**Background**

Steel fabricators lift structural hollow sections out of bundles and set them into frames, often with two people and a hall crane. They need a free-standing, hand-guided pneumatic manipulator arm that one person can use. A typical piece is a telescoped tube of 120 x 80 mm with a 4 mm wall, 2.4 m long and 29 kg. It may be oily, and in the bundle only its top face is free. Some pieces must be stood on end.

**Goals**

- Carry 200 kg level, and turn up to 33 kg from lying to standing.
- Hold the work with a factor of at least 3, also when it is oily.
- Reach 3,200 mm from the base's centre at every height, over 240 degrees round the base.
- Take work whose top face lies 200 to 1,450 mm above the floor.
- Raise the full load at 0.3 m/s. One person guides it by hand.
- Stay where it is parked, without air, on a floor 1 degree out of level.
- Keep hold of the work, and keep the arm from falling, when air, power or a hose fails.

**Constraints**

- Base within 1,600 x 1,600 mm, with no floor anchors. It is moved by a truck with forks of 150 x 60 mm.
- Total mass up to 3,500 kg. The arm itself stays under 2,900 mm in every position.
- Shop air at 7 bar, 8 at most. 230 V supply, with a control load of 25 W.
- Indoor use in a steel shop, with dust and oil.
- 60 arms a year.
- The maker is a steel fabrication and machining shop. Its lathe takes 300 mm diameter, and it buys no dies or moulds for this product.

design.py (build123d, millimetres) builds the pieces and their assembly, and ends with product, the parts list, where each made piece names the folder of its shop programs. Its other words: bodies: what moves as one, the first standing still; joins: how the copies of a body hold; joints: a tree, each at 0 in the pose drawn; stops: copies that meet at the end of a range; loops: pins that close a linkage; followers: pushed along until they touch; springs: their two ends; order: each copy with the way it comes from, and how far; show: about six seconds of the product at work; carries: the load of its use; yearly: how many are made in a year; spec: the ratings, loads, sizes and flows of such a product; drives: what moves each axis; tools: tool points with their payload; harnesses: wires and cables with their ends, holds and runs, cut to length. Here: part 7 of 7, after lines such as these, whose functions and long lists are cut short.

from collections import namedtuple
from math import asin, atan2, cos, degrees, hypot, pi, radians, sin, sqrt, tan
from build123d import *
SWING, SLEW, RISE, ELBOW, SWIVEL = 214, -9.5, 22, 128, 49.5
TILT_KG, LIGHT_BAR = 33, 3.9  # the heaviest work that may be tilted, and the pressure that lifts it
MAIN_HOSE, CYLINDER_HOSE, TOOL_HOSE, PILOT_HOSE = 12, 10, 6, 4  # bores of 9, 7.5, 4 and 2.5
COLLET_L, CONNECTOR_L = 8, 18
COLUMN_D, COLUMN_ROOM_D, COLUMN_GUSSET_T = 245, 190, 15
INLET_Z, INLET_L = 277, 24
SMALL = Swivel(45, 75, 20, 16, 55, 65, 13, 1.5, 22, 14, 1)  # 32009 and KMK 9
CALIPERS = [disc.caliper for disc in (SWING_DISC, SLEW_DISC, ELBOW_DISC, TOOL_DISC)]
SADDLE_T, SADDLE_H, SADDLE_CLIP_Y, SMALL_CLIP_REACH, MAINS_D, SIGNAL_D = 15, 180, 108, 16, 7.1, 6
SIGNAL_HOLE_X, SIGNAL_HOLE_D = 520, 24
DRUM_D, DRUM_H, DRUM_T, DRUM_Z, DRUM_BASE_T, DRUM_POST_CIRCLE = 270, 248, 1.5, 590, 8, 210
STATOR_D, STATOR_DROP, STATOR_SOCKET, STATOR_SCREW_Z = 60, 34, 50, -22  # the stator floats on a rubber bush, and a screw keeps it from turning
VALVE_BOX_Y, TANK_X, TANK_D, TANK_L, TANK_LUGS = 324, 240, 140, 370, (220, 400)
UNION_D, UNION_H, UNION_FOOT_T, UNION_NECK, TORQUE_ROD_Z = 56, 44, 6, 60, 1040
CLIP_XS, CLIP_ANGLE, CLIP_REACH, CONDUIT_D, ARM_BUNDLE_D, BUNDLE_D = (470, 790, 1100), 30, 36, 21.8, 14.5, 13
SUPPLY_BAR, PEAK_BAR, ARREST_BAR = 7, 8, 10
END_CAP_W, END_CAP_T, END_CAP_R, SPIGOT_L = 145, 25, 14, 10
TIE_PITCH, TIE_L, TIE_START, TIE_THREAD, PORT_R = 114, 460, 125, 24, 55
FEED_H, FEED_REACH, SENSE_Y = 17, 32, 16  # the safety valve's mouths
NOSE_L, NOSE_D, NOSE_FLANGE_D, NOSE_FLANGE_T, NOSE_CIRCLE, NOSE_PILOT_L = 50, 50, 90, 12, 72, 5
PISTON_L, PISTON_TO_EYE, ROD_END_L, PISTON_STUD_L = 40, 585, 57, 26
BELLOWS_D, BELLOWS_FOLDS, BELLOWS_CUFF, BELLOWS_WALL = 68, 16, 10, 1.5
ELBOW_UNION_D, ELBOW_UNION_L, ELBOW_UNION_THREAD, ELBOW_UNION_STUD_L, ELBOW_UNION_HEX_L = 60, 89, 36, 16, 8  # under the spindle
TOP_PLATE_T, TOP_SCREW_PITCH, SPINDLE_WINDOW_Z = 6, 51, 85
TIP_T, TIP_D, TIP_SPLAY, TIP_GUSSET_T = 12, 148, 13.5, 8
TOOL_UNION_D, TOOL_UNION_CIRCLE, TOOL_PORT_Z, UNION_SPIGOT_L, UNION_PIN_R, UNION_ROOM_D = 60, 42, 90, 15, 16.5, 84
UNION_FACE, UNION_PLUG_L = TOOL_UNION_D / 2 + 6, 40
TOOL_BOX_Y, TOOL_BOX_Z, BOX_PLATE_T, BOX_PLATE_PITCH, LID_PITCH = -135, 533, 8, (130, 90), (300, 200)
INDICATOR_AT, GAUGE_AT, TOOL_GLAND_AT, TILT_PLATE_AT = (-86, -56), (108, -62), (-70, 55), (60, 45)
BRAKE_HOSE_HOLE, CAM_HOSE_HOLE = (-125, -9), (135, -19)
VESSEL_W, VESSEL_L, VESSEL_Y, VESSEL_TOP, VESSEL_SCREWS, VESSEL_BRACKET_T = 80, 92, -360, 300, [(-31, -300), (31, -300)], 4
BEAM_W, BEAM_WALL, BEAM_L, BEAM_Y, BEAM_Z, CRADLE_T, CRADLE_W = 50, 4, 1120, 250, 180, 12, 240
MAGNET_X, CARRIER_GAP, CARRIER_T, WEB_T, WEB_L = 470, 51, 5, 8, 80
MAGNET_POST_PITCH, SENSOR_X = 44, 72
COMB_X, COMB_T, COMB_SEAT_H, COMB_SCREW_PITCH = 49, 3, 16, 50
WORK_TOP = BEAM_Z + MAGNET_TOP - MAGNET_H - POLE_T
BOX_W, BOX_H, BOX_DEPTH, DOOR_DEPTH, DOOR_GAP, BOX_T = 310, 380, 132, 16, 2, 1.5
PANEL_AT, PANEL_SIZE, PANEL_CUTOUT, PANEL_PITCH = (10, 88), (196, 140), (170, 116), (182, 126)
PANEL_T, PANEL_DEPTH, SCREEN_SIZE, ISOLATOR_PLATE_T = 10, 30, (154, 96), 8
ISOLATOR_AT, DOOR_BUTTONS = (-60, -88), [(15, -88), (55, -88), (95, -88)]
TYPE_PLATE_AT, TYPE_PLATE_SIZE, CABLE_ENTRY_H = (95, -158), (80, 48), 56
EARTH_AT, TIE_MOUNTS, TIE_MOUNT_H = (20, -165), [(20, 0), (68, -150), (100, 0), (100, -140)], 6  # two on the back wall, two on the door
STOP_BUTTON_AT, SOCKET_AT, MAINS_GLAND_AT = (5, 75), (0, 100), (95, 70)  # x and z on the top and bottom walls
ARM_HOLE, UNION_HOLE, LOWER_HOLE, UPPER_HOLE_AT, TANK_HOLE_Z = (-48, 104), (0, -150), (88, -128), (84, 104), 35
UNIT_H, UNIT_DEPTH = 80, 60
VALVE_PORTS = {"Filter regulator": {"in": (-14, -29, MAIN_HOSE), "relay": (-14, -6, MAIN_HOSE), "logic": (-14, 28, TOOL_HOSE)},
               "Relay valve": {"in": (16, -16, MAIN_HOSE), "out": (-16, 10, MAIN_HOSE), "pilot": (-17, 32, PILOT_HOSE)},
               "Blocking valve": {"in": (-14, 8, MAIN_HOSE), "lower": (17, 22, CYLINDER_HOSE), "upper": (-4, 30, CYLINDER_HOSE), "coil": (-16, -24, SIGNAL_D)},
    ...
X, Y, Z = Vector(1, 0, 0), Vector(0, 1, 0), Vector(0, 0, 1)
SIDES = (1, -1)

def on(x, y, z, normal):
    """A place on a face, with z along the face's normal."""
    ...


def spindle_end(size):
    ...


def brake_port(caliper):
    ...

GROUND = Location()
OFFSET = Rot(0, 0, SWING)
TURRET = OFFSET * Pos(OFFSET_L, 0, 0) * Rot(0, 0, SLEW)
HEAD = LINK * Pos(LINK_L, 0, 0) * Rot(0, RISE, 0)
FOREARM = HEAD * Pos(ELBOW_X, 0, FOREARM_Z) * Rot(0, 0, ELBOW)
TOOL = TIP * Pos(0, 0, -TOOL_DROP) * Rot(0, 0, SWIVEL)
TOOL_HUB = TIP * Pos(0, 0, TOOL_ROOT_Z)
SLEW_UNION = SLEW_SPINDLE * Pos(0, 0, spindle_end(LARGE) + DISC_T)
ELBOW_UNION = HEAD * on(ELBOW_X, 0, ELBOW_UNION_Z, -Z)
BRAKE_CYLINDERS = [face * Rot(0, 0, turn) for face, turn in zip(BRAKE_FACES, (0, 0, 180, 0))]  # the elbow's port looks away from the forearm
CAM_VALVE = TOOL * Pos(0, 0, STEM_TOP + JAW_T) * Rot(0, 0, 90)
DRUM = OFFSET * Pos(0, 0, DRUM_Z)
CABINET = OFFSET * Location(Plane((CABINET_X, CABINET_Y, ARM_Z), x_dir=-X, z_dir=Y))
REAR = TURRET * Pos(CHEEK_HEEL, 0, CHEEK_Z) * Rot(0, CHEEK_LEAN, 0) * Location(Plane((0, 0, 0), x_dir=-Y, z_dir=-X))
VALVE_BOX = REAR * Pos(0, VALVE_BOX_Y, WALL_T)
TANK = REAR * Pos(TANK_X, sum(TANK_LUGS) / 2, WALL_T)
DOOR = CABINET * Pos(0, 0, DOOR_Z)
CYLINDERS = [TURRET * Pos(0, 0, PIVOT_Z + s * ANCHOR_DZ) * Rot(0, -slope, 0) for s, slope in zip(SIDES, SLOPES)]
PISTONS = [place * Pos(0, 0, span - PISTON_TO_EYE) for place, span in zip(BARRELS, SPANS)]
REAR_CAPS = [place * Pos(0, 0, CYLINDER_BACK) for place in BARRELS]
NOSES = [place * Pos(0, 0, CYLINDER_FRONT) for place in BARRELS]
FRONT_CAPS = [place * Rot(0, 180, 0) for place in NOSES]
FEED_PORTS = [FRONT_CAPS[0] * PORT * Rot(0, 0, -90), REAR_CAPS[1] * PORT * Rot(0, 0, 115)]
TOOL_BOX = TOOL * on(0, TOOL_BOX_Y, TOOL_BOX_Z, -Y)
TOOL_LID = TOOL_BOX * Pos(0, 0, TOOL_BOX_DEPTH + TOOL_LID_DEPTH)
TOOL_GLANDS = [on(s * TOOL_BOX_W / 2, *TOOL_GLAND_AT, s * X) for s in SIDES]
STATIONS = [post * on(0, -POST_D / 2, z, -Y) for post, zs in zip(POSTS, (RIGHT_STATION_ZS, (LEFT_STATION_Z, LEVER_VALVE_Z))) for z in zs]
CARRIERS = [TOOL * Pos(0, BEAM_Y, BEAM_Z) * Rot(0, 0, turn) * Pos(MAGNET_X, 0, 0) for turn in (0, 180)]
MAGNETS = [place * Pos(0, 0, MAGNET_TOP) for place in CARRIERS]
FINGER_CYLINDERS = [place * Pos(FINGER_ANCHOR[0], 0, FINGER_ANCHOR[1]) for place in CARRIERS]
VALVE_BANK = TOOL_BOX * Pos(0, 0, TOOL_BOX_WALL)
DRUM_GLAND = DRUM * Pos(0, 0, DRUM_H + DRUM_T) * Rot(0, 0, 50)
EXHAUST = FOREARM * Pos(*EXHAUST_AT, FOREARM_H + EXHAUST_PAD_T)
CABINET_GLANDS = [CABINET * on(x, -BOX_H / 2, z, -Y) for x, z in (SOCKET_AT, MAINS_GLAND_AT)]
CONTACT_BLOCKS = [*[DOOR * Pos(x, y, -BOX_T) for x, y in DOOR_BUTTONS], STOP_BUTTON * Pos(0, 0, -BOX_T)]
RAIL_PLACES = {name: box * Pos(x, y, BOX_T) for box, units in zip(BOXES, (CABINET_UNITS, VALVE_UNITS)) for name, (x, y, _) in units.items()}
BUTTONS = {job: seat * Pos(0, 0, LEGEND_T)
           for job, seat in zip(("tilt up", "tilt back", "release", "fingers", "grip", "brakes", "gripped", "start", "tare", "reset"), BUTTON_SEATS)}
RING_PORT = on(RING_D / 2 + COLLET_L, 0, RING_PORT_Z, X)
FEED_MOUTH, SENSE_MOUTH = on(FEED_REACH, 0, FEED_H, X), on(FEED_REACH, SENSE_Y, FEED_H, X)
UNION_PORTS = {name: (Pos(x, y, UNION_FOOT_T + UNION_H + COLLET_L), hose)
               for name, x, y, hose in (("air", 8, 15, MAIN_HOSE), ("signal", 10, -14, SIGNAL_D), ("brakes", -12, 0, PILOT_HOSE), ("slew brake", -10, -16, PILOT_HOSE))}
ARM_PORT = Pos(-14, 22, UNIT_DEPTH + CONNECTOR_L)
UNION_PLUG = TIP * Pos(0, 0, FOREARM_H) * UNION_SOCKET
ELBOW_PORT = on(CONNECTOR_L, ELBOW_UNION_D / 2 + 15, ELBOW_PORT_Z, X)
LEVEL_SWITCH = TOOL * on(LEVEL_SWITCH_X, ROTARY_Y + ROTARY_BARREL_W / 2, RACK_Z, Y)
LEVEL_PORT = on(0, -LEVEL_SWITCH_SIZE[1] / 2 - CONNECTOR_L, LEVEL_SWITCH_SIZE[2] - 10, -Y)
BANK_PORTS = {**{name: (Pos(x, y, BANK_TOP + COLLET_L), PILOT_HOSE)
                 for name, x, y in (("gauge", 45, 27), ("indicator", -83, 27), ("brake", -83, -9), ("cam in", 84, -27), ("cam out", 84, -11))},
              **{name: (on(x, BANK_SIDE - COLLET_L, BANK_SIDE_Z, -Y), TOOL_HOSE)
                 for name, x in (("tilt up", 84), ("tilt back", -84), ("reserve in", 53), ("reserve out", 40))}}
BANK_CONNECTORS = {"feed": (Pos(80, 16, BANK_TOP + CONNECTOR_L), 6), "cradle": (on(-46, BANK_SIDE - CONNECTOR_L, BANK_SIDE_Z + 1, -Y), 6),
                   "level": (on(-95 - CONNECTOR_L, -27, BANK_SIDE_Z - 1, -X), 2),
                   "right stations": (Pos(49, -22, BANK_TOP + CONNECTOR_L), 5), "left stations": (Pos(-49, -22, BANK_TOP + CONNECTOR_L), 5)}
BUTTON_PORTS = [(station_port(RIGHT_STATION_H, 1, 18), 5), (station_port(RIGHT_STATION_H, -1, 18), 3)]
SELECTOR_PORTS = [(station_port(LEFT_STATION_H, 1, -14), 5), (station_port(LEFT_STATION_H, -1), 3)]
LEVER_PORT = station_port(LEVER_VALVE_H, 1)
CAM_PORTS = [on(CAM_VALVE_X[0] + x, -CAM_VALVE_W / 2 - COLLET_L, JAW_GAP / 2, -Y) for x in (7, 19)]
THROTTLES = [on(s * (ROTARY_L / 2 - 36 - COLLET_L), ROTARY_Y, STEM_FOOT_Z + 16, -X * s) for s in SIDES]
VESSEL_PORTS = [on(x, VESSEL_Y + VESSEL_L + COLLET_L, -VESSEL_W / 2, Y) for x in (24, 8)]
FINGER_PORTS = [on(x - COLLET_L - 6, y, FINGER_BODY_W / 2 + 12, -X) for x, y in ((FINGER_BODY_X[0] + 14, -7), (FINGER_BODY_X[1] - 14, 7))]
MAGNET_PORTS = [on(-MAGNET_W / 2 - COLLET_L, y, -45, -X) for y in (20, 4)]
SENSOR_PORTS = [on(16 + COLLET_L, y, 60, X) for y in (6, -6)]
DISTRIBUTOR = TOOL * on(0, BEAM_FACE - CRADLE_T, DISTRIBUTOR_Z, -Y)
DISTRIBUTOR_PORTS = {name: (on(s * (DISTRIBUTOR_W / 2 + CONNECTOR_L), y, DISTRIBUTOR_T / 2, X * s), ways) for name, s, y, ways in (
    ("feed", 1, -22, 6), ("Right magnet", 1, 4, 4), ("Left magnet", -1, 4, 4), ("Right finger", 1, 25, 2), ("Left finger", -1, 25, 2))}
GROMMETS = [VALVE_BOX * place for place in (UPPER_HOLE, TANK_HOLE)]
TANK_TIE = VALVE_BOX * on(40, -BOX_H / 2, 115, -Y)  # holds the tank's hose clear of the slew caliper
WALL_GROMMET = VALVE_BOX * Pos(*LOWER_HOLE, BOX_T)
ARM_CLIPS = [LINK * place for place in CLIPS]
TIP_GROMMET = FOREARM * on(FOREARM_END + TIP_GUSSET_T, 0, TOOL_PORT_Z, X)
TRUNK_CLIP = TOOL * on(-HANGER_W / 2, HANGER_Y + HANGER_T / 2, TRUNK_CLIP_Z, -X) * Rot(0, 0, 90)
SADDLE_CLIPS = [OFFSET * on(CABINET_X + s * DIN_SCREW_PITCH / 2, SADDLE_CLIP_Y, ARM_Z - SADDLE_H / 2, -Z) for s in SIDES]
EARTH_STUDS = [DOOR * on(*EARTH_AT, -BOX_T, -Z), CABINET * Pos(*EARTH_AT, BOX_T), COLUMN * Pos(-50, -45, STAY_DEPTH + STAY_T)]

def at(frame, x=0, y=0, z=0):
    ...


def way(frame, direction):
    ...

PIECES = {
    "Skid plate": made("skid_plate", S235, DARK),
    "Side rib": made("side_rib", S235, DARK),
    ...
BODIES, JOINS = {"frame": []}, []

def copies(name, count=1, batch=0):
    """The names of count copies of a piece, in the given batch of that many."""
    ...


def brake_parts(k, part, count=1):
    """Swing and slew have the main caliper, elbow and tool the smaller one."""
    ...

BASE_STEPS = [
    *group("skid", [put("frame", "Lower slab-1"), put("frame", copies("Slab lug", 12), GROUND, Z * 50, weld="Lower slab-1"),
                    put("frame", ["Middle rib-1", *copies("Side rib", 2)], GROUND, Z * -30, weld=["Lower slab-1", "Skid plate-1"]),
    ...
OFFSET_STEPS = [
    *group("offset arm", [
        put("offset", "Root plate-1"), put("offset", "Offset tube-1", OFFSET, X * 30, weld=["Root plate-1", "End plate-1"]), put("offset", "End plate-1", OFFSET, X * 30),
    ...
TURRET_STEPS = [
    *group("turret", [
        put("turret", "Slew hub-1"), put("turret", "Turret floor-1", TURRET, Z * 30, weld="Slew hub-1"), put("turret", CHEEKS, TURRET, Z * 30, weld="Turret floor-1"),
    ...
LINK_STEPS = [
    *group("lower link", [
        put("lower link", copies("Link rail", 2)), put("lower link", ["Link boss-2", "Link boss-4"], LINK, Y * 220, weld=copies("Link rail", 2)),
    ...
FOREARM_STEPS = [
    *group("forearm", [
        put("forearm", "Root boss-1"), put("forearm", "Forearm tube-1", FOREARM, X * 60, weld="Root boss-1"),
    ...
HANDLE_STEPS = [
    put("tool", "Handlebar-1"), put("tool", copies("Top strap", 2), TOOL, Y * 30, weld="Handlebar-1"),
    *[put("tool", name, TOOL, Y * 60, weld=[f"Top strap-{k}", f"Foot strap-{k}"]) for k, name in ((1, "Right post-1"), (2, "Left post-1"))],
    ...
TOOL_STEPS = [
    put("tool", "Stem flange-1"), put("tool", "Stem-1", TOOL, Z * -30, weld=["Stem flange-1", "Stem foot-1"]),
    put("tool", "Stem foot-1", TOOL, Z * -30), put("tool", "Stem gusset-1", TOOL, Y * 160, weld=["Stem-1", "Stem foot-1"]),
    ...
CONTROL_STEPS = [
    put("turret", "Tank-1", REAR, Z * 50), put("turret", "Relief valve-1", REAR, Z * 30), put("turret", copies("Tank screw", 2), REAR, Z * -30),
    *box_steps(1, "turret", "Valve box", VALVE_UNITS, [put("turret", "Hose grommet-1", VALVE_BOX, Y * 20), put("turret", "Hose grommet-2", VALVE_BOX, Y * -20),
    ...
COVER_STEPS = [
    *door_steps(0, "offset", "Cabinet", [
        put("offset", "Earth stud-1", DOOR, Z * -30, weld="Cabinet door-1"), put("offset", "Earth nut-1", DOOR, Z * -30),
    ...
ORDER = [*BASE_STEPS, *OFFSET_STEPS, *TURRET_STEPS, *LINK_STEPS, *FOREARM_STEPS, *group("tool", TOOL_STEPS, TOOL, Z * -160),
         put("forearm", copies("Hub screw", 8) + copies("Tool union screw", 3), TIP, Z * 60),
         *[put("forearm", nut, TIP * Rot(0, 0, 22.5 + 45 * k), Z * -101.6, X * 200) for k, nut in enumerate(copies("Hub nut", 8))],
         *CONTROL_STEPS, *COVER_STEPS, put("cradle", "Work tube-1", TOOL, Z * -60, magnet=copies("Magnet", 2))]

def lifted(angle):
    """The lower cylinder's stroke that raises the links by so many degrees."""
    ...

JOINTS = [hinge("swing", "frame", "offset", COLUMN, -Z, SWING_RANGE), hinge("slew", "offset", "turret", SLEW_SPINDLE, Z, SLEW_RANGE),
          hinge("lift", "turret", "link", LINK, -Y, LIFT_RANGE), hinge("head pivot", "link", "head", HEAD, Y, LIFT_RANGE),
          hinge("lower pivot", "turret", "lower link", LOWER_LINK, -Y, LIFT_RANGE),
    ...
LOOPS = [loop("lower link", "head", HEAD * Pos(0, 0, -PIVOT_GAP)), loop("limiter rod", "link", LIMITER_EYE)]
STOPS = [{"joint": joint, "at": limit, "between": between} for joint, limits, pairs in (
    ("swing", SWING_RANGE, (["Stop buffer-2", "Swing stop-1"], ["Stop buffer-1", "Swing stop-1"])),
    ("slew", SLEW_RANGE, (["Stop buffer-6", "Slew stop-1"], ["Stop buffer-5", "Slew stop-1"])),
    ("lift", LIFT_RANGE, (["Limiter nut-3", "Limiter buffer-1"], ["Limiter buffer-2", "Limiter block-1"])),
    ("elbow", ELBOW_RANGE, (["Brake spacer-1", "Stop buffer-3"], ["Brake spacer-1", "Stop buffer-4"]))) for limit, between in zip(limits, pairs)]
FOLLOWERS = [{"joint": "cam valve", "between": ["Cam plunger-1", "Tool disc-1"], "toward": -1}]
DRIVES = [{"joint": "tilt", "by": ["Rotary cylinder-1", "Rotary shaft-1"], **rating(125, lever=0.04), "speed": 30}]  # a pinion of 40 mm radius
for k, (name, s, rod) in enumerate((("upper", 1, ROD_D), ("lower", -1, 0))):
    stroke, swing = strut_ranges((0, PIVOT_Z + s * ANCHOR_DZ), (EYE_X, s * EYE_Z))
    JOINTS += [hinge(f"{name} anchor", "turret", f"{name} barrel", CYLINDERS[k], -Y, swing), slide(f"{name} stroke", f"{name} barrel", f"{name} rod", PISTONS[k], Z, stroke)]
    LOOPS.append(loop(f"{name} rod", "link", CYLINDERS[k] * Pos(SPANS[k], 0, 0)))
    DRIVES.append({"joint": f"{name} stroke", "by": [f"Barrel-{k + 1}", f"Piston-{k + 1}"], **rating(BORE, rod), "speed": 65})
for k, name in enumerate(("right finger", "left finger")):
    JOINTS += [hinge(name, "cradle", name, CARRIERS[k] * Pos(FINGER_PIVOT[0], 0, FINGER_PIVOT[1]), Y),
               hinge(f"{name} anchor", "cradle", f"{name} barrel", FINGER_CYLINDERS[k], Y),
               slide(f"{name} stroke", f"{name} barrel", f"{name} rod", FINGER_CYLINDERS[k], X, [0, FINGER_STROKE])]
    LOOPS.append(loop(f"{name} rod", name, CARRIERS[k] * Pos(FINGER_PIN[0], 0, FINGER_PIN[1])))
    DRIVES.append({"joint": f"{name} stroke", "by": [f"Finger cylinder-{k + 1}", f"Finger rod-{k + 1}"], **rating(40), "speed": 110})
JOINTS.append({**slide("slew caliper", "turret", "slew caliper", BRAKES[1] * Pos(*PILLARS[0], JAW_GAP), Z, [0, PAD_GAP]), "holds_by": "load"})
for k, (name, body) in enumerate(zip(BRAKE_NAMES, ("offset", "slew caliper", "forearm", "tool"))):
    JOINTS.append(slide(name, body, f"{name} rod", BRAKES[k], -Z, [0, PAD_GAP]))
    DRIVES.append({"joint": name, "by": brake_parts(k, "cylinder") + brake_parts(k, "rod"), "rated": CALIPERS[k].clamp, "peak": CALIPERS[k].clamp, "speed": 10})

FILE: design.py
# ================================================================ hoses and cables
# Air, 7 bar: inlet, slip ring, slew union, filter-regulator, tank; from there the relay, blocking and safety valves (both balancing cylinders), the logic
#   block (two pilot regulators, three arm brakes) and the arm's bundle (valve bank: stations, rotary cylinder, fingers, magnets, sensors, tool brake).
# The logic block reads the lower cylinder's own pressure through the sense hose, 66 kg a bar, and sends the tool two signals that a broken hose takes away.
#   "Set down" is 2.3 to 2.9 bar for a whole second: the floor then bears 15 kg of the tool or more, for even the empty tool sinks at 3.1 bar.
#   "Light" is lost for the rest of a grip once the pressure has passed LIGHT_BAR, which lifts TILT_KG
# Release needs "set down" and both hands, on the red and the green button, so that neither is on the lever
# Tilting up needs "light" and the cam valve, and sets the tool brake. Unless the level switch finds the beam level, the lever's "up" needs "light" too,
#   so that a standing piece over TILT_KG stays on the floor
# The load signal needs both part sensors. The load regulator starts each grip at the no-load pressure, and rises only while the lever is held up
# The reserve feeds only the magnets' valve; piloted check valves hold the rotary cylinder where it stands
# 230 V, 0.2 A: inlet, slip ring, terminal block, isolator, breaker C2, power supply. Earth: power supply, and a stud each in column, cabinet and door.
# 24 V, 2.5 A from the power supply: PLC 0.25 A, touch panel 0.35 A, safety relay 0.1 A; by the signal cable, load regulator 0.13 A, blocking and stop valve 0.1 A each.
# Start, tare, the pressure sensor and the logic block's pressure switches LOADED and LEVER go to PLC inputs. The safety relay feeds two PLC contacts:
#   SUPPLY for the stop valve, and RELEASE for the blocking valve.
# The stop button or a power cut drops both: the lift is blocked, the tool's supply and all signals are vented, and their springs set all four brakes.
# After reset and start the PLC first gives SUPPLY and brings the load regulator to the trapped pressure. RELEASE follows a second later, and,
#   if that pressure shows a load, only once LOADED has come back.
def end(copy, place, by="fitting", **more):
    return {"on": copy, "by": by, "at": at(place), "out": way(place, Z), "row": way(place, X), **more}


def held(copy, place, along=Z):
    return {"by": copy, "at": at(place), "along": way(place, along)}


def clipped(copy, place, reach):
    return held(copy, place * Pos(0, 0, reach), X)


def tied(copy, place, along):
    return {"tie": copy, "at": at(place), "along": way(place, along)}


def fork(place, along):
    return {"at": at(place), "along": way(place, along)}


def led(frame, *points):
    return [at(frame, *point) for point in points]


def hoses(first, last, *sizes):
    return [{"kind": f"black PU hose {d} mm", "d": d, "from": first, "to": last} for d in sizes]


def air_line(name, after, sizes, first, via, last, holds=None, **run):
    """Hoses of the given sizes that share one way."""
    return {"name": name, "after": after, "ends": {"a": first, "b": last}, "holds": holds or {}, "runs": [{"via": ["a", *via, "b"], **run}], "cables": hoses("a", "b", *sizes)}


def cable(kind, d, first, last, cores):
    return {"kind": kind, "d": d, "from": first, "to": last, "cores": [[net, str(k), str(k), colour, amps] for k, (net, colour, amps) in enumerate(cores, 1)]}


def cable_line(name, after, kind, first, via, last, holds=None):
    return {"name": name, "after": after, "ends": {"a": first, "b": last}, "holds": holds or {}, "runs": [["a", *via, "b"]], "cables": [cable(*kind[:2], "a", "b", kind[2])]}


def valve(name, port, by="fitting"):
    return end(f"{name}-1", RAIL_PLACES[name] * Pos(*VALVE_PORTS[name][port][:2], UNIT_DEPTH + COLLET_L), by)


def terminals(name, side, x=0, z=45, by="ferrule"):
    """The terminals on the top (1) or the bottom (-1) of a unit on the rail."""
    return end(f"{name}-1", RAIL_PLACES[name] * on(x, side * UNIT_H / 2, z, Y * side), by, pitch=5)


def bank(port):
    return end("Valve bank-1", VALVE_BANK * {**BANK_PORTS, **BANK_CONNECTORS}[port][0])


def distributor(port):
    return end("Distributor-1", DISTRIBUTOR * DISTRIBUTOR_PORTS[port][0])


def earth(k):
    return {**end(f"Earth stud-{k + 1}", EARTH_STUDS[k] * on(0, 0, 2, X), "ring M5"), "row": way(EARTH_STUDS[k], Z)}


def brake(k):
    return end(*brake_parts(k, "cylinder"), BRAKE_CYLINDERS[k] * brake_port(CALIPERS[k]))

def under_union(x, y):
    """The union comes with its hose tails and cable, which go down through the spindle."""
    return end("Slew union stator-1", SLEW_UNION * on(x, y, -UNION_NECK, -Z), "lead")


MAINS = ("grey 3x1.5 cable", MAINS_D, [("L", "brown", 0.2), ("N", "blue", 0.2), ("PE", "green-yellow", 0)])
SIGNAL_CORES = [("+24V", "brown", 0.15), ("0V", "white", 0.35), ("SETPOINT", "green", 0.02), ("PRESSURE", "yellow", 0.02), ("RELEASE", "grey", 0.1),
                ("SUPPLY", "pink", 0.1), ("LOADED", "blue", 0.01), ("LEVER", "red", 0.01)]
SIGNAL = ("brown 8x0.25 screened cable", SIGNAL_D, SIGNAL_CORES)
FITTED = "Safety relay-1"  # all units are in, and no door or cover is on yet

# Hose and cable each lie in a loop in the column's foot, so that the slip ring lifts 250 clear of the drum's base to be plugged or unplugged.
BASE_LINES = [
    air_line("Inlet air", "Mains inlet-1", [MAIN_HOSE], end("Air inlet-1", on(INLET_L - COLUMN_D / 2, 0, INLET_Z, X)),
             [670, *led(GROUND, (-50, -22, 272), (0, -72, 258), (62, -45, 246), (66, 20, 240), (28, 52, 242), (2, 18, 264), (0, -11, 330))],
             end("Slip ring stator-1", on(0, -11, DRUM_Z - STATOR_DROP, -Z))),
    {"name": "Inlet mains", "after": "Mains inlet-1",
     "ends": {"a": end("Mains inlet-1", on(0, COLUMN_D / 2 - INLET_L, INLET_Z, -Y), "solder"), "b": end("Slip ring stator-1", on(0, 7, DRUM_Z - STATOR_DROP, -Z), "M12 power 3"),
              "earth": earth(2)},
     "runs": [["a", 600, *led(GROUND, (20, 50, 282), (52, 0, 280), (20, -48, 280), (-40, -62, 246), (-76, -5, 238), (-52, 42, 240), (-14, 22, 266), (0, 7, 330)), "b"], ["a", 85, "earth"]],
     "cables": [cable(*MAINS[:2], "a", "b", MAINS[2])], "wires": [["PE", "a.3", "earth.1", "1.5 mm2 green-yellow"]]},
    air_line("Offset air", "Slew union screw-1", [MAIN_HOSE], end("Slip ring rotor-1", DRUM * RING_PORT), [965, *led(OFFSET, (190, 0, 660), (400, 0, 670), (608, 0, 715), (760, 0, 740), (810, 0, 840))],
             under_union(10, 0)),
    air_line("Swing brake", FITTED, [4], under_union(-6, -10),
             [1320, *led(OFFSET, (794, -10, 840), (750, -12, 755), (608, -14, 728), (400, -55, 695), (180, -80, 695), (130, -98, 695), (50, -150, 680), (-70, -145, 620), (-115, -95, 560), (-122, -45, 540))], brake(0)),
    cable_line("Cabinet mains", FITTED, MAINS, end("Slip ring rotor-1", DRUM_GLAND * on(40, 0, 50, X), "lead", drawn="Drum gland-1"),
               [520, *led(OFFSET, (110, 130, 885), (200, 172, 820), (206, 140, 700), (217, 112, 650)), "near", 202, "far", 785,
                *led(OFFSET, (520, 115, 600), (470, 170, 470), (400, 200, 320), (320, 210, 298), (250, 210, 390)), "gland", 88], terminals("Terminal block", -1, z=52),
               {"near": clipped("Cable clip-2", SADDLE_CLIPS[1], SMALL_CLIP_REACH), "far": clipped("Cable clip-1", SADDLE_CLIPS[0], SMALL_CLIP_REACH),
                "gland": held("Cabinet gland-1", CABINET_GLANDS[1] * Pos(0, 0, 8))})]

# The signal cable goes through the offset tube and the slew union, so that it cannot wind up round the turret
CONTROL_WIRING = {
    "name": "Control wiring", "after": FITTED,
    "ends": {"union": under_union(-6, 10), "strip": {"by": "strip", "body": "offset", **fork(CABINET * Pos(SOCKET_AT[0], -130, 88), Y)},
             "supply": terminals("Power supply", 1), "plc": terminals("PLC", -1), "relay": terminals("Safety relay", -1),
             "stop": end("Contact block-4", CONTACT_BLOCKS[3] * on(0, 0, -36, -Z), "ferrule", pitch=8),
             "panel": end("Touch panel-1", DOOR * on(PANEL_AT[0] + 50, PANEL_AT[1] - 30, -PANEL_DEPTH, -Z), "ferrule", pitch=5),
             **{job: end(f"Contact block-{k + 1}", CONTACT_BLOCKS[k] * on(0, 18, -28, Y), "ferrule", pitch=8) for k, job in enumerate(("start", "tare", "reset"))}},
    "holds": {"gland": held("Cable entry-1", CABINET_GLANDS[0] * Pos(0, 0, CABLE_ENTRY_H - 5)),
              "loom": tied("Tie mount-1", CABINET * Pos(*TIE_MOUNTS[0], BOX_T + TIE_MOUNT_H + 5), X),
              "door": tied("Tie mount-3", DOOR * Pos(*TIE_MOUNTS[2], -BOX_T - TIE_MOUNT_H - 4), X)},
    "runs": [["union", 1390, *led(OFFSET, (794, 10, 840), (750, 12, 755), (608, 12, 735), (535, 4, 785), (SIGNAL_HOLE_X, 0, 865), (535, 45, 915), (550, 125, 850), (555, 150, 700),
                               (545, 190, 520), (455, 235, 425), (385, 240, 448)), "gland", 112, "strip"],
             {"via": ["strip", 215, *led(CABINET, (-5, -60, 80), (-22, -12, 65), (-15, 0, 18)), "loom"], "cover": "ties"},
             ["loom", 80, "supply"], ["loom", 90, "plc"], ["loom", 65, "relay"], ["loom", 225, *led(CABINET, (50, 5, 50), (25, 60, 80)), "stop"],
             {"via": ["loom", 250, *led(CABINET, (100, 0, 20), (135, -20, 60), (130, -10, 120)), "door"], "cover": "spiral"},
             ["door", 135, *led(CABINET, (62, 15, 105), (60, 45, 90)), "panel"], ["door", 130, "start"], ["door", 102, "tare"], ["door", 100, *led(CABINET, (72, -25, 128)), "reset"]],
    "cables": [cable(*SIGNAL[:2], "union", "strip", SIGNAL_CORES)],
    "wires": [*[[net, f"supply.{pin}", f"{load}.{1 + (net == '0V')}", f"0.5 mm2 {colour}", amps]
                for net, colour, first in (("+24V", "red", 1), ("0V", "blue", 5)) for pin, (load, amps) in enumerate((("plc", 0.25), ("relay", 0.3), ("panel", 0.35), ("strip", 0.35)), first)],
              ["SETPOINT", "plc.3", "strip.3", "0.5 mm2 green", 0.02], ["PRESSURE", "plc.4", "strip.4", "0.5 mm2 yellow", 0.02],
              ["ENABLE", "relay.3", "plc.12", "0.5 mm2 grey", 0.2], *[[net, f"plc.{8 + pin}", f"strip.{pin}", "0.5 mm2 grey", amps] for pin, (net, _, amps) in enumerate(SIGNAL_CORES[4:], 5)],
              ["RESET A", "relay.7", "reset.1", "0.5 mm2 pink", 0.02], ["RESET B", "relay.8", "reset.2", "0.5 mm2 pink", 0.02],
              ["STOP A", "relay.4", "stop.1", "0.5 mm2 orange", 0.05], ["STOP B", "relay.5", "stop.2", "0.5 mm2 orange", 0.05], ["READY", "relay.6", "plc.5", "0.5 mm2 violet", 0.01],
              ["RS485 A", "plc.6", "panel.3", "0.5 mm2 white", 0.01], ["RS485 B", "plc.7", "panel.4", "0.5 mm2 brown", 0.01],
              *[wire for k, job in enumerate(("start", "tare")) for wire in (["SENSOR 24V", f"plc.{8 + 2 * k}", f"{job}.1", "0.5 mm2 red", 0.01],
                                                                             [job.upper(), f"plc.{9 + 2 * k}", f"{job}.2", "0.5 mm2 black", 0.01])]]}

MAINS_WIRING = {
    "name": "Mains wiring", "after": FITTED,
    "ends": {"block": terminals("Terminal block", -1, z=22), "breaker": terminals("Breaker", -1), "supply": terminals("Power supply", -1),
             "isolator": end("Isolator switch-1", DOOR * Pos(*ISOLATOR_AT, -BOX_T) * on(0, -25, -30, -Y), "ferrule", pitch=9),
             "earth": earth(0), "case": earth(1)},
    "holds": {"loom": tied("Tie mount-2", CABINET * Pos(*TIE_MOUNTS[1], BOX_T + TIE_MOUNT_H + 5), X),
              "door": tied("Tie mount-4", DOOR * Pos(*TIE_MOUNTS[3], -BOX_T - TIE_MOUNT_H - 4), X)},
    "runs": [["loom", 53, "block"], ["loom", 80, "breaker"], ["loom", 120, "supply"], ["loom", 45, "case"],
             {"via": ["loom", 230, *led(CABINET, (120, -160, 22), (138, -125, 70), (135, -135, 120)), "door"], "cover": "spiral"},
             ["door", 185, *led(CABINET, (-30, -140, 128)), "isolator"], ["door", 85, "earth"]],
    "wires": [*[[f"{net}{stage}", f"{a}.{i + k}", f"{b}.{j + k}", f"1 mm2 {colour}", 0.2] for k, (net, colour) in enumerate((("L", "brown"), ("N", "blue")))
                for stage, a, i, b, j in (("", "block", 1, "isolator", 1), ("1", "isolator", 3, "breaker", 1), ("2", "breaker", 3, "supply", 1))],
              ["PE", "block.3", "supply.3", "1.5 mm2 green-yellow"], ["PE", "block.4", "earth.1", "1.5 mm2 green-yellow"],
              ["PE", "block.5", "case.1", "1.5 mm2 green-yellow"]]}


def from_union(port, by="fitting"):
    return end("Slew union rotor-1", SLEW_UNION * Rot(0, 0, SLEW) * UNION_PORTS[port][0], by)


def jumper(name, first, length, last, height):
    """An arch between two ports in the valve box."""
    a, b, hose = valve(*first), valve(*last), VALVE_PORTS[first[0]][first[1]][2]
    crown = (Vector(a["at"]) + Vector(b["at"])) / 2 + Vector(a["out"]) * height
    return air_line(name, FITTED, [hose], a, [length, list(crown)], b)


def cylinder_port(k, mouth=FEED_MOUTH):
    return end(f"Safety valve-{k + 1}", FEED_PORTS[k] * mouth)


TURRET_LINES = [
    air_line("Turret air", FITTED, [MAIN_HOSE], from_union("air"), [400, *led(VALVE_BOX, (-11, -146, -60), (-11, -146, 0), (-11, -146, 70), (-50, -122, 122))], valve("Filter regulator", "in")),
    air_line("Turret brakes", FITTED, [PILOT_HOSE], from_union("brakes"), [535, *led(VALVE_BOX, (-2, -163, -60), (-2, -163, 0), (0, -160, 90), (-25, -110, 140), (-85, 5, 130))],
             valve("Logic block", "brakes")),
    air_line("Slew brake", FITTED, [PILOT_HOSE], from_union("slew brake"), [50, *led(TURRET, (-17, -16, 1091))], brake(1)),
    cable_line("Turret signal", FITTED, SIGNAL, from_union("signal", "lead"), [370, *led(VALVE_BOX, (9, -142, -60), (9, -142, 0), (9, -142, 70), (38, -119, 110))],
               valve("Blocking valve", "coil", "screw")),
    cable_line("Regulator signal", FITTED, ("3x0.34 screened cable", 5, SIGNAL_CORES[:3]), terminals("Blocking valve", 1, x=8, z=30, by="screw"), [57],
               terminals("Load regulator", -1, x=10, z=30, by="screw")),
    cable_line("Stop valve", FITTED, ("5x0.25 cable", 5, SIGNAL_CORES[:2] + SIGNAL_CORES[5:]), terminals("Blocking valve", 1, x=-14, z=30, by="screw"),
               [190, *led(VALVE_BOX, (40, 0, 31), (-55, 0, 31))], terminals("Logic block", -1, x=16, z=30, by="screw")),
    air_line("Tank", FITTED, [CYLINDER_HOSE], end("Filter regulator-1", RAIL_PLACES["Filter regulator"] * on(0, -UNIT_H / 2, TANK_HOLE_Z - BOX_T, -Y)),
             [82, "wall", 220, *led(REAR, (-84, 95, 62), (-50, 100, 115)), "tie", 265, *led(REAR, (130, 95, 115), (205, 58, 92))], end("Tank-1", TANK * on(0, -TANK_L / 2 - 10, TANK_D / 2 + 12, -Y)),
             {"wall": held("Hose grommet-2", GROMMETS[1]), "tie": tied("Tie mount-5", TANK_TIE * Pos(0, 0, TIE_MOUNT_H + 5.5), X)}),
    jumper("Relay supply", ("Filter regulator", "relay"), 170, ("Relay valve", "in"), 56),
    jumper("Relay outlet", ("Relay valve", "out"), 168, ("Blocking valve", "in"), 56),
    jumper("Logic supply", ("Filter regulator", "logic"), 140, ("Logic block", "in"), 42),
    jumper("Relay pilot", ("Logic block", "pilot"), 140, ("Relay valve", "pilot"), 36),
    *[jumper(f"No-load pilot {port}", ("Logic block", f"no-load {port}"), 135, ("No-load regulator", port), 38) for port in ("in", "out")],
    *[jumper(f"Load pilot {port}", ("Logic block", f"load {port}"), 200, ("Load regulator", port), 46) for port in ("in", "out")],
    air_line("Upper cylinder", FITTED, [CYLINDER_HOSE], valve("Blocking valve", "upper"),
             [265, *led(VALVE_BOX, (84, 10, 118), (84, 110, 112)), "wall", 715, *led(TURRET, (-160, -82, 1660), (-90, -80, 1830), (70, -80, 1870)), "rod", 273,
              *led(CYLINDERS[0], (400, -25, 88))], cylinder_port(0),
             {"wall": held("Hose grommet-1", GROMMETS[0]), "rod": tied("Tie rod-3", CYLINDERS[0] * Pos(270, -TIE_PITCH / 2 - 7.2, TIE_PITCH / 2 + 7.2), X)}),
    air_line("Lower cylinder", FITTED, [CYLINDER_HOSE], valve("Blocking valve", "lower"),
             [210, *led(VALVE_BOX, (94, -88, 116), (88, -128, 60)), "wall", 236, *led(TURRET, (10, -88, 1182))], cylinder_port(1), {"wall": held("Wall grommet-1", WALL_GROMMET)}),
    air_line("Sense", FITTED, [PILOT_HOSE], cylinder_port(1, SENSE_MOUTH),
             [670, *led(TURRET, (40, -65, 1160)), *led(VALVE_BOX, (12, -158, -40), (10, -158, 0), (14, -158, 85), (8, -115, 126), (-35, -50, 132), (-78, 10, 124))], valve("Logic block", "sense"))]

# To the tool run its supply, the load signal, the up-down pilot, the brake signal, "set down" and "light"; the seventh hose works the elbow brake.
ARM_SIZES = (TOOL_HOSE, *[PILOT_HOSE] * 5)
ARM_LINES = [
    {"name": "Arm", "after": FITTED,
     "ends": {"logic": end("Logic block-1", RAIL_PLACES["Logic block"] * ARM_PORT), "elbow": end("Elbow union stator-1", ELBOW_UNION * ELBOW_PORT)},
     "holds": {"wall": held("Conduit grommet-1", VALVE_BOX * Pos(*ARM_HOLE, BOX_T)),
               **{f"clip {k}": clipped(f"Conduit clip-{k}", place, CLIP_REACH) for k, place in enumerate(ARM_CLIPS, 1)}},
     "runs": [["logic", 198, *led(VALVE_BOX, (-82, 98, 120), (-48, 104, 60)), "wall"],
              {"via": ["wall", 660, *led(TURRET, (0, 48, 1410), (120, 47, 1452)), "clip 1", 322, "clip 2", 312, "clip 3"], "cover": "conduit 16"},
              {"via": ["clip 3", 730, *led(HEAD, (0, 50, -100), (90, 80, -130), (190, 75, -115), (252, 15, -90)), "elbow"], "cover": "braid"}],
     "cables": hoses("logic", "elbow", *ARM_SIZES, PILOT_HOSE)},
    {"name": "Forearm", "after": FITTED,
     "ends": {"elbow": end("Elbow union rotor-1", ELBOW_UNION * on(0, 0, -ELBOW_UNION_STUD_L, -Z), "lead"),
              "union": end("Union plug-1", UNION_PLUG * Pos(0, 0, UNION_PLUG_L)), "exhaust": end("Quick exhaust-1", EXHAUST * on(0, 0, -10, -Z))},
     "holds": {"tip": held("Tip grommet-1", TIP_GROMMET * Pos(0, 0, -TIP_GUSSET_T / 2)), "branch": fork(FOREARM * Pos(150, 0, SPINDLE_WINDOW_Z), X)},
     "runs": [{"via": ["elbow", 410, *led(FOREARM, (-6, 0, 30), (6, 0, 78), (36, 0, SPINDLE_WINDOW_Z + 2)), "branch"], "cover": "braid"},
              ["branch", 135, "exhaust"], {"via": ["branch", 1286, *led(FOREARM, (800, 0, 50)), "tip", 71, "union"], "cover": "sleeve"}],
     "cables": hoses("elbow", "union", *ARM_SIZES) + hoses("elbow", "exhaust", PILOT_HOSE)},
    air_line("Elbow brake", "Quick exhaust-1", [PILOT_HOSE], end("Quick exhaust-1", EXHAUST * on(-42, 0, 11, -X)), [340, *led(FOREARM, (110, 45, 148), (55, 125, 105), (58, 182, 58))], brake(2))]


def carrier_lines(k, name, s):
    frame, cylinder, sensor = CARRIERS[k], FINGER_CYLINDERS[k], MAGNETS[k] * Pos(SENSOR_X, 0, WEB_T)
    strokes = {job: end(f"Finger cylinder-{k + 1}", cylinder * port) for job, port in zip(("extend", "retract"), FINGER_PORTS)}
    switches = {**{job: end(f"Magnet-{k + 1}", MAGNETS[k] * port) for job, port in zip(("on", "off"), MAGNET_PORTS)},
                **{job: end(f"Part sensor-{k + 1}", sensor * port) for job, port in zip(("in", "out"), SENSOR_PORTS)}}
    return [{"name": f"{name} finger", "after": FITTED, "ends": {"block": distributor(f"{name} finger"), **strokes},
             "holds": {"branch": fork(cylinder * Pos(-15, 0, FINGER_PORTS[0].position.Z), X)},
             "runs": [{"via": ["block", 465, *led(TOOL, (220 * s, 196, 115), (300 * s, 196, 165), (285 * s, 205, 240), (272 * s, 238, 292)), "branch"], "cover": "sleeve"},
                      ["branch", 48, "extend"], ["branch", 230, *led(cylinder, (44, 8, FINGER_PORTS[0].position.Z)), "retract"]],
             "cables": [hose for job in strokes for hose in hoses("block", job, PILOT_HOSE)]},
            {"name": f"{name} magnet", "after": FITTED, "ends": {"block": distributor(f"{name} magnet"), **switches},
             "holds": {"branch": fork(frame * Pos(-140, 0, -48), X)},
             "runs": [{"via": ["block", 320, *led(TOOL, (130 * s, 215, 80), (220 * s, 245, 100)), "branch"], "cover": "sleeve"},
                      *[["branch", 225, *led(frame, (-90, y, -90), (-105, 12 + y, -170)), job] for job, y in (("on", 8), ("off", -8))],
                      *[["branch", 355, *led(frame, (-40, y, -48), (40, y, -48), (115, y, -42), (135, y, -72)), job] for job, y in (("in", 6), ("out", -6))]],
             "cables": [hose for job in switches for hose in hoses("block", job, PILOT_HOSE)]}]


def station_line(k, name, s, last, inside, *outside):
    gland = TOOL_BOX * TOOL_GLANDS[k]
    return {"name": f"{name} stations", "after": FITTED, "ends": {"a": bank(f"{name.lower()} stations"), "b": last},
            "holds": {"gland": held(f"Conduit gland-{k + 1}", gland * Pos(0, 0, 30))},
            "runs": [["a", inside, *led(TOOL_BOX, (75 * s, -50, 86), (140 * s, -68, 57)), "gland"],
                     {"via": ["gland", *outside, "b"], "cover": "conduit 12"}], "cables": hoses("a", "b", *[PILOT_HOSE] * 5)}


TOOL_LINES = [
    air_line("Tool feed", FITTED, ARM_SIZES, end("Tool union rotor-1", TOOL_HUB * on(0, 0, spindle_end(SMALL) - UNION_SPIGOT_L, -Z), "lead"),
             [505, *led(TOOL, (0, 2, 585), (0, -28, TOOL_BOX_Z + 3)), *led(TOOL_BOX, (0, 0, 0), (0, 0, 60), (40, 8, 104))], bank("feed"), cover="sleeve"),
    air_line("Tool brake", FITTED, [PILOT_HOSE], bank("brake"), [235, *led(TOOL_BOX, (-104, -9, 70), (*BRAKE_HOSE_HOLE, 40), (*BRAKE_HOSE_HOLE, 0))], brake(3)),
    *[air_line(f"Cam valve {job}", FITTED, [PILOT_HOSE], bank(f"cam {job}"),
               [515, *led(TOOL_BOX, (110, CAM_HOSE_HOLE[1] + 2 * y, 75), (CAM_HOSE_HOLE[0], CAM_HOSE_HOLE[1] + y, 0)), *led(TOOL, (130, 40, 570 + 2 * y), (80, 140 + 2 * y, 622))],
               end("Cam valve-1", CAM_VALVE * port)) for job, port, y in zip(("in", "out"), CAM_PORTS, (-3, 3))],
    air_line("Gauge", FITTED, [PILOT_HOSE], bank("gauge"), [270, *led(TOOL_BOX, (90, 60, 85), (145, 10, 80), (125, -50, 85))], end("Gauge-1", TOOL_LID * on(*GAUGE_AT, -14, -Z))),
    air_line("Indicator", FITTED, [PILOT_HOSE], bank("indicator"), [270, *led(TOOL_BOX, (-60, 50, 90), (-22, -20, 104), (-50, -80, 88))],
             end("Green button-2", BUTTONS["gripped"] * on(0, 0, -14, -Z))),
    station_line(0, "Right", 1, end("Button station-1", STATIONS[0] * BUTTON_PORTS[0][0]), 195, 265, *led(TOOL, (250, -225, 474), (212, -312, 440), (190, -338, 392))),
    station_line(1, "Left", -1, end("Selector station-1", STATIONS[2] * SELECTOR_PORTS[0][0]), 195, 307, *led(TOOL, (-255, -235, 465), (-215, -305, 400), (-190, -338, 345))),
    air_line("Lower station", FITTED, [PILOT_HOSE] * 3, end("Button station-1", STATIONS[0] * BUTTON_PORTS[1][0]), [51],
             end("Button station-2", STATIONS[1] * BUTTON_PORTS[0][0]), cover="conduit 16"),
    air_line("Lever valve", FITTED, [PILOT_HOSE] * 3, end("Selector station-1", STATIONS[2] * SELECTOR_PORTS[1][0]), [48], end("Lever valve-1", STATIONS[3] * LEVER_PORT), cover="conduit 16"),
    *[air_line(name, FITTED, [TOOL_HOSE], bank(name.lower()), [515, *led(TOOL, (78 * s, -165, 415), (80 * s, -130, 270), (150 * s, -45, 160))],
               end("Rotary cylinder-1", TOOL * THROTTLES[k])) for k, (name, s) in enumerate(zip(("Tilt up", "Tilt back"), SIDES))],
    *[air_line(name, FITTED, [TOOL_HOSE], bank(name.lower()), [305, *led(TOOL, (x, -165, 415), (2 * x - 85, -175, 310))], end("Reserve vessel-1", TOOL * Pos(0, 0, VESSEL_TOP) * port))
      for name, port, x in zip(("Reserve in", "Reserve out"), VESSEL_PORTS, (65, 56))],
    air_line("Level switch", FITTED, [PILOT_HOSE] * 2, bank("level"), [595, *led(TOOL_BOX, (-138, -52, 28), (-92, -84, 30)), *led(TOOL, (-70, -175, 415), (-90, -115, 315), (-135, 10, 240), (-168, 58, 150))],
             end("Level switch-1", LEVEL_SWITCH * LEVEL_PORT), cover="sleeve"),
    air_line("Cradle", FITTED, [PILOT_HOSE] * 6, bank("cradle"),
             [610, *led(TOOL, (-58, -165, 415), (-60, -110, 320), (-70, 60, 240), (-84, 150, 150)), "clip", 595, *led(TOOL, (-65, 175, -60), (30, 192, -125), (135, 195, -55), (125, 198, 50))],
             distributor("feed"), {"clip": clipped("Hose clip-1", TRUNK_CLIP, SMALL_CLIP_REACH)}, cover="sleeve"),
    *carrier_lines(0, "Right", 1), *carrier_lines(1, "Left", -1)]

HARNESSES = [*BASE_LINES, MAINS_WIRING, CONTROL_WIRING, *TURRET_LINES, *ARM_LINES, *TOOL_LINES]

product = {
    "name": "Pneumatic manipulator, 200 kg, with tilting magnet tool",
    "yearly": 60,
    "pieces": PIECES, "bodies": BODIES, "joins": JOINS, "order": ORDER,
    "joints": JOINTS, "loops": LOOPS, "stops": STOPS, "followers": FOLLOWERS, "drives": DRIVES, "harnesses": HARNESSES,
    "springs": [{"copy": f"{name.title()} bellows-1", "from": [f"{name} rod", at(piston, z=PISTON_TO_EYE - ROD_END_L)], "to": [f"{name} barrel", at(nose, z=NOSE_L - BELLOWS_CUFF)]}
                for name, nose, piston in zip(("upper", "lower"), NOSES, PISTONS)],
    "tools": [{"on": "Beam-1", "at": at(TOOL, 0, BEAM_Y, WORK_TOP), "payload_kg": 200, "tilted_kg": TILT_KG}],
    "carries": [{"on": copies("Magnet", 2), "newtons": 1960}],
    "spec": {"grams": 2950000,
             "volts": 230, "watts": 25,
             # Upright work pulls along the beam, and either magnet's lower comb may have to bear all of it.
             "loads": [*[{"in": barrel, "bar": ARREST_BAR} for barrel in copies("Barrel", 2)],
                       *[{"on": comb, "newtons": round(9.81 * TILT_KG), "way": way(TOOL, X), "at": at(TOOL, s * MAGNET_X + COMB_X, BEAM_Y, WORK_TOP)}
                         for comb, s in zip(("Grip comb-1", "Grip comb-4"), SIDES)]],
             "flows": [{"of": "air", "bar": SUPPLY_BAR, "in": at(port, FEED_REACH - 3, 0, FEED_H), "out": at(cap, 0, PORT_R, END_CAP_T + SPIGOT_L - 2), "bore": 5}
                       for port, cap in zip(FEED_PORTS, (FRONT_CAPS[0], REAR_CAPS[1]))]},
    "show": [{"move": {"elbow": -45, "slew": 15, "tool swivel": 30}, "seconds": 1.3},
             {"move": {**lifted(-42), "swing": 15}, "seconds": 1.4},
             {"move": {"left finger stroke": 60, "right finger stroke": 60}, "seconds": 0.5},
             {"move": {**lifted(8), "swing": 40, "slew": 40, "tool swivel": -55}, "seconds": 1.6},
             {"move": {"tilt": 90}, "seconds": 1.2},
             {"move": {"tilt": 0, "left finger stroke": 0, "right finger stroke": 0}, "seconds": 1},
             {"move": {"swing": 0, "slew": 0, **lifted(0), "elbow": 0, "tool swivel": 0}, "seconds": 1.5}],
}
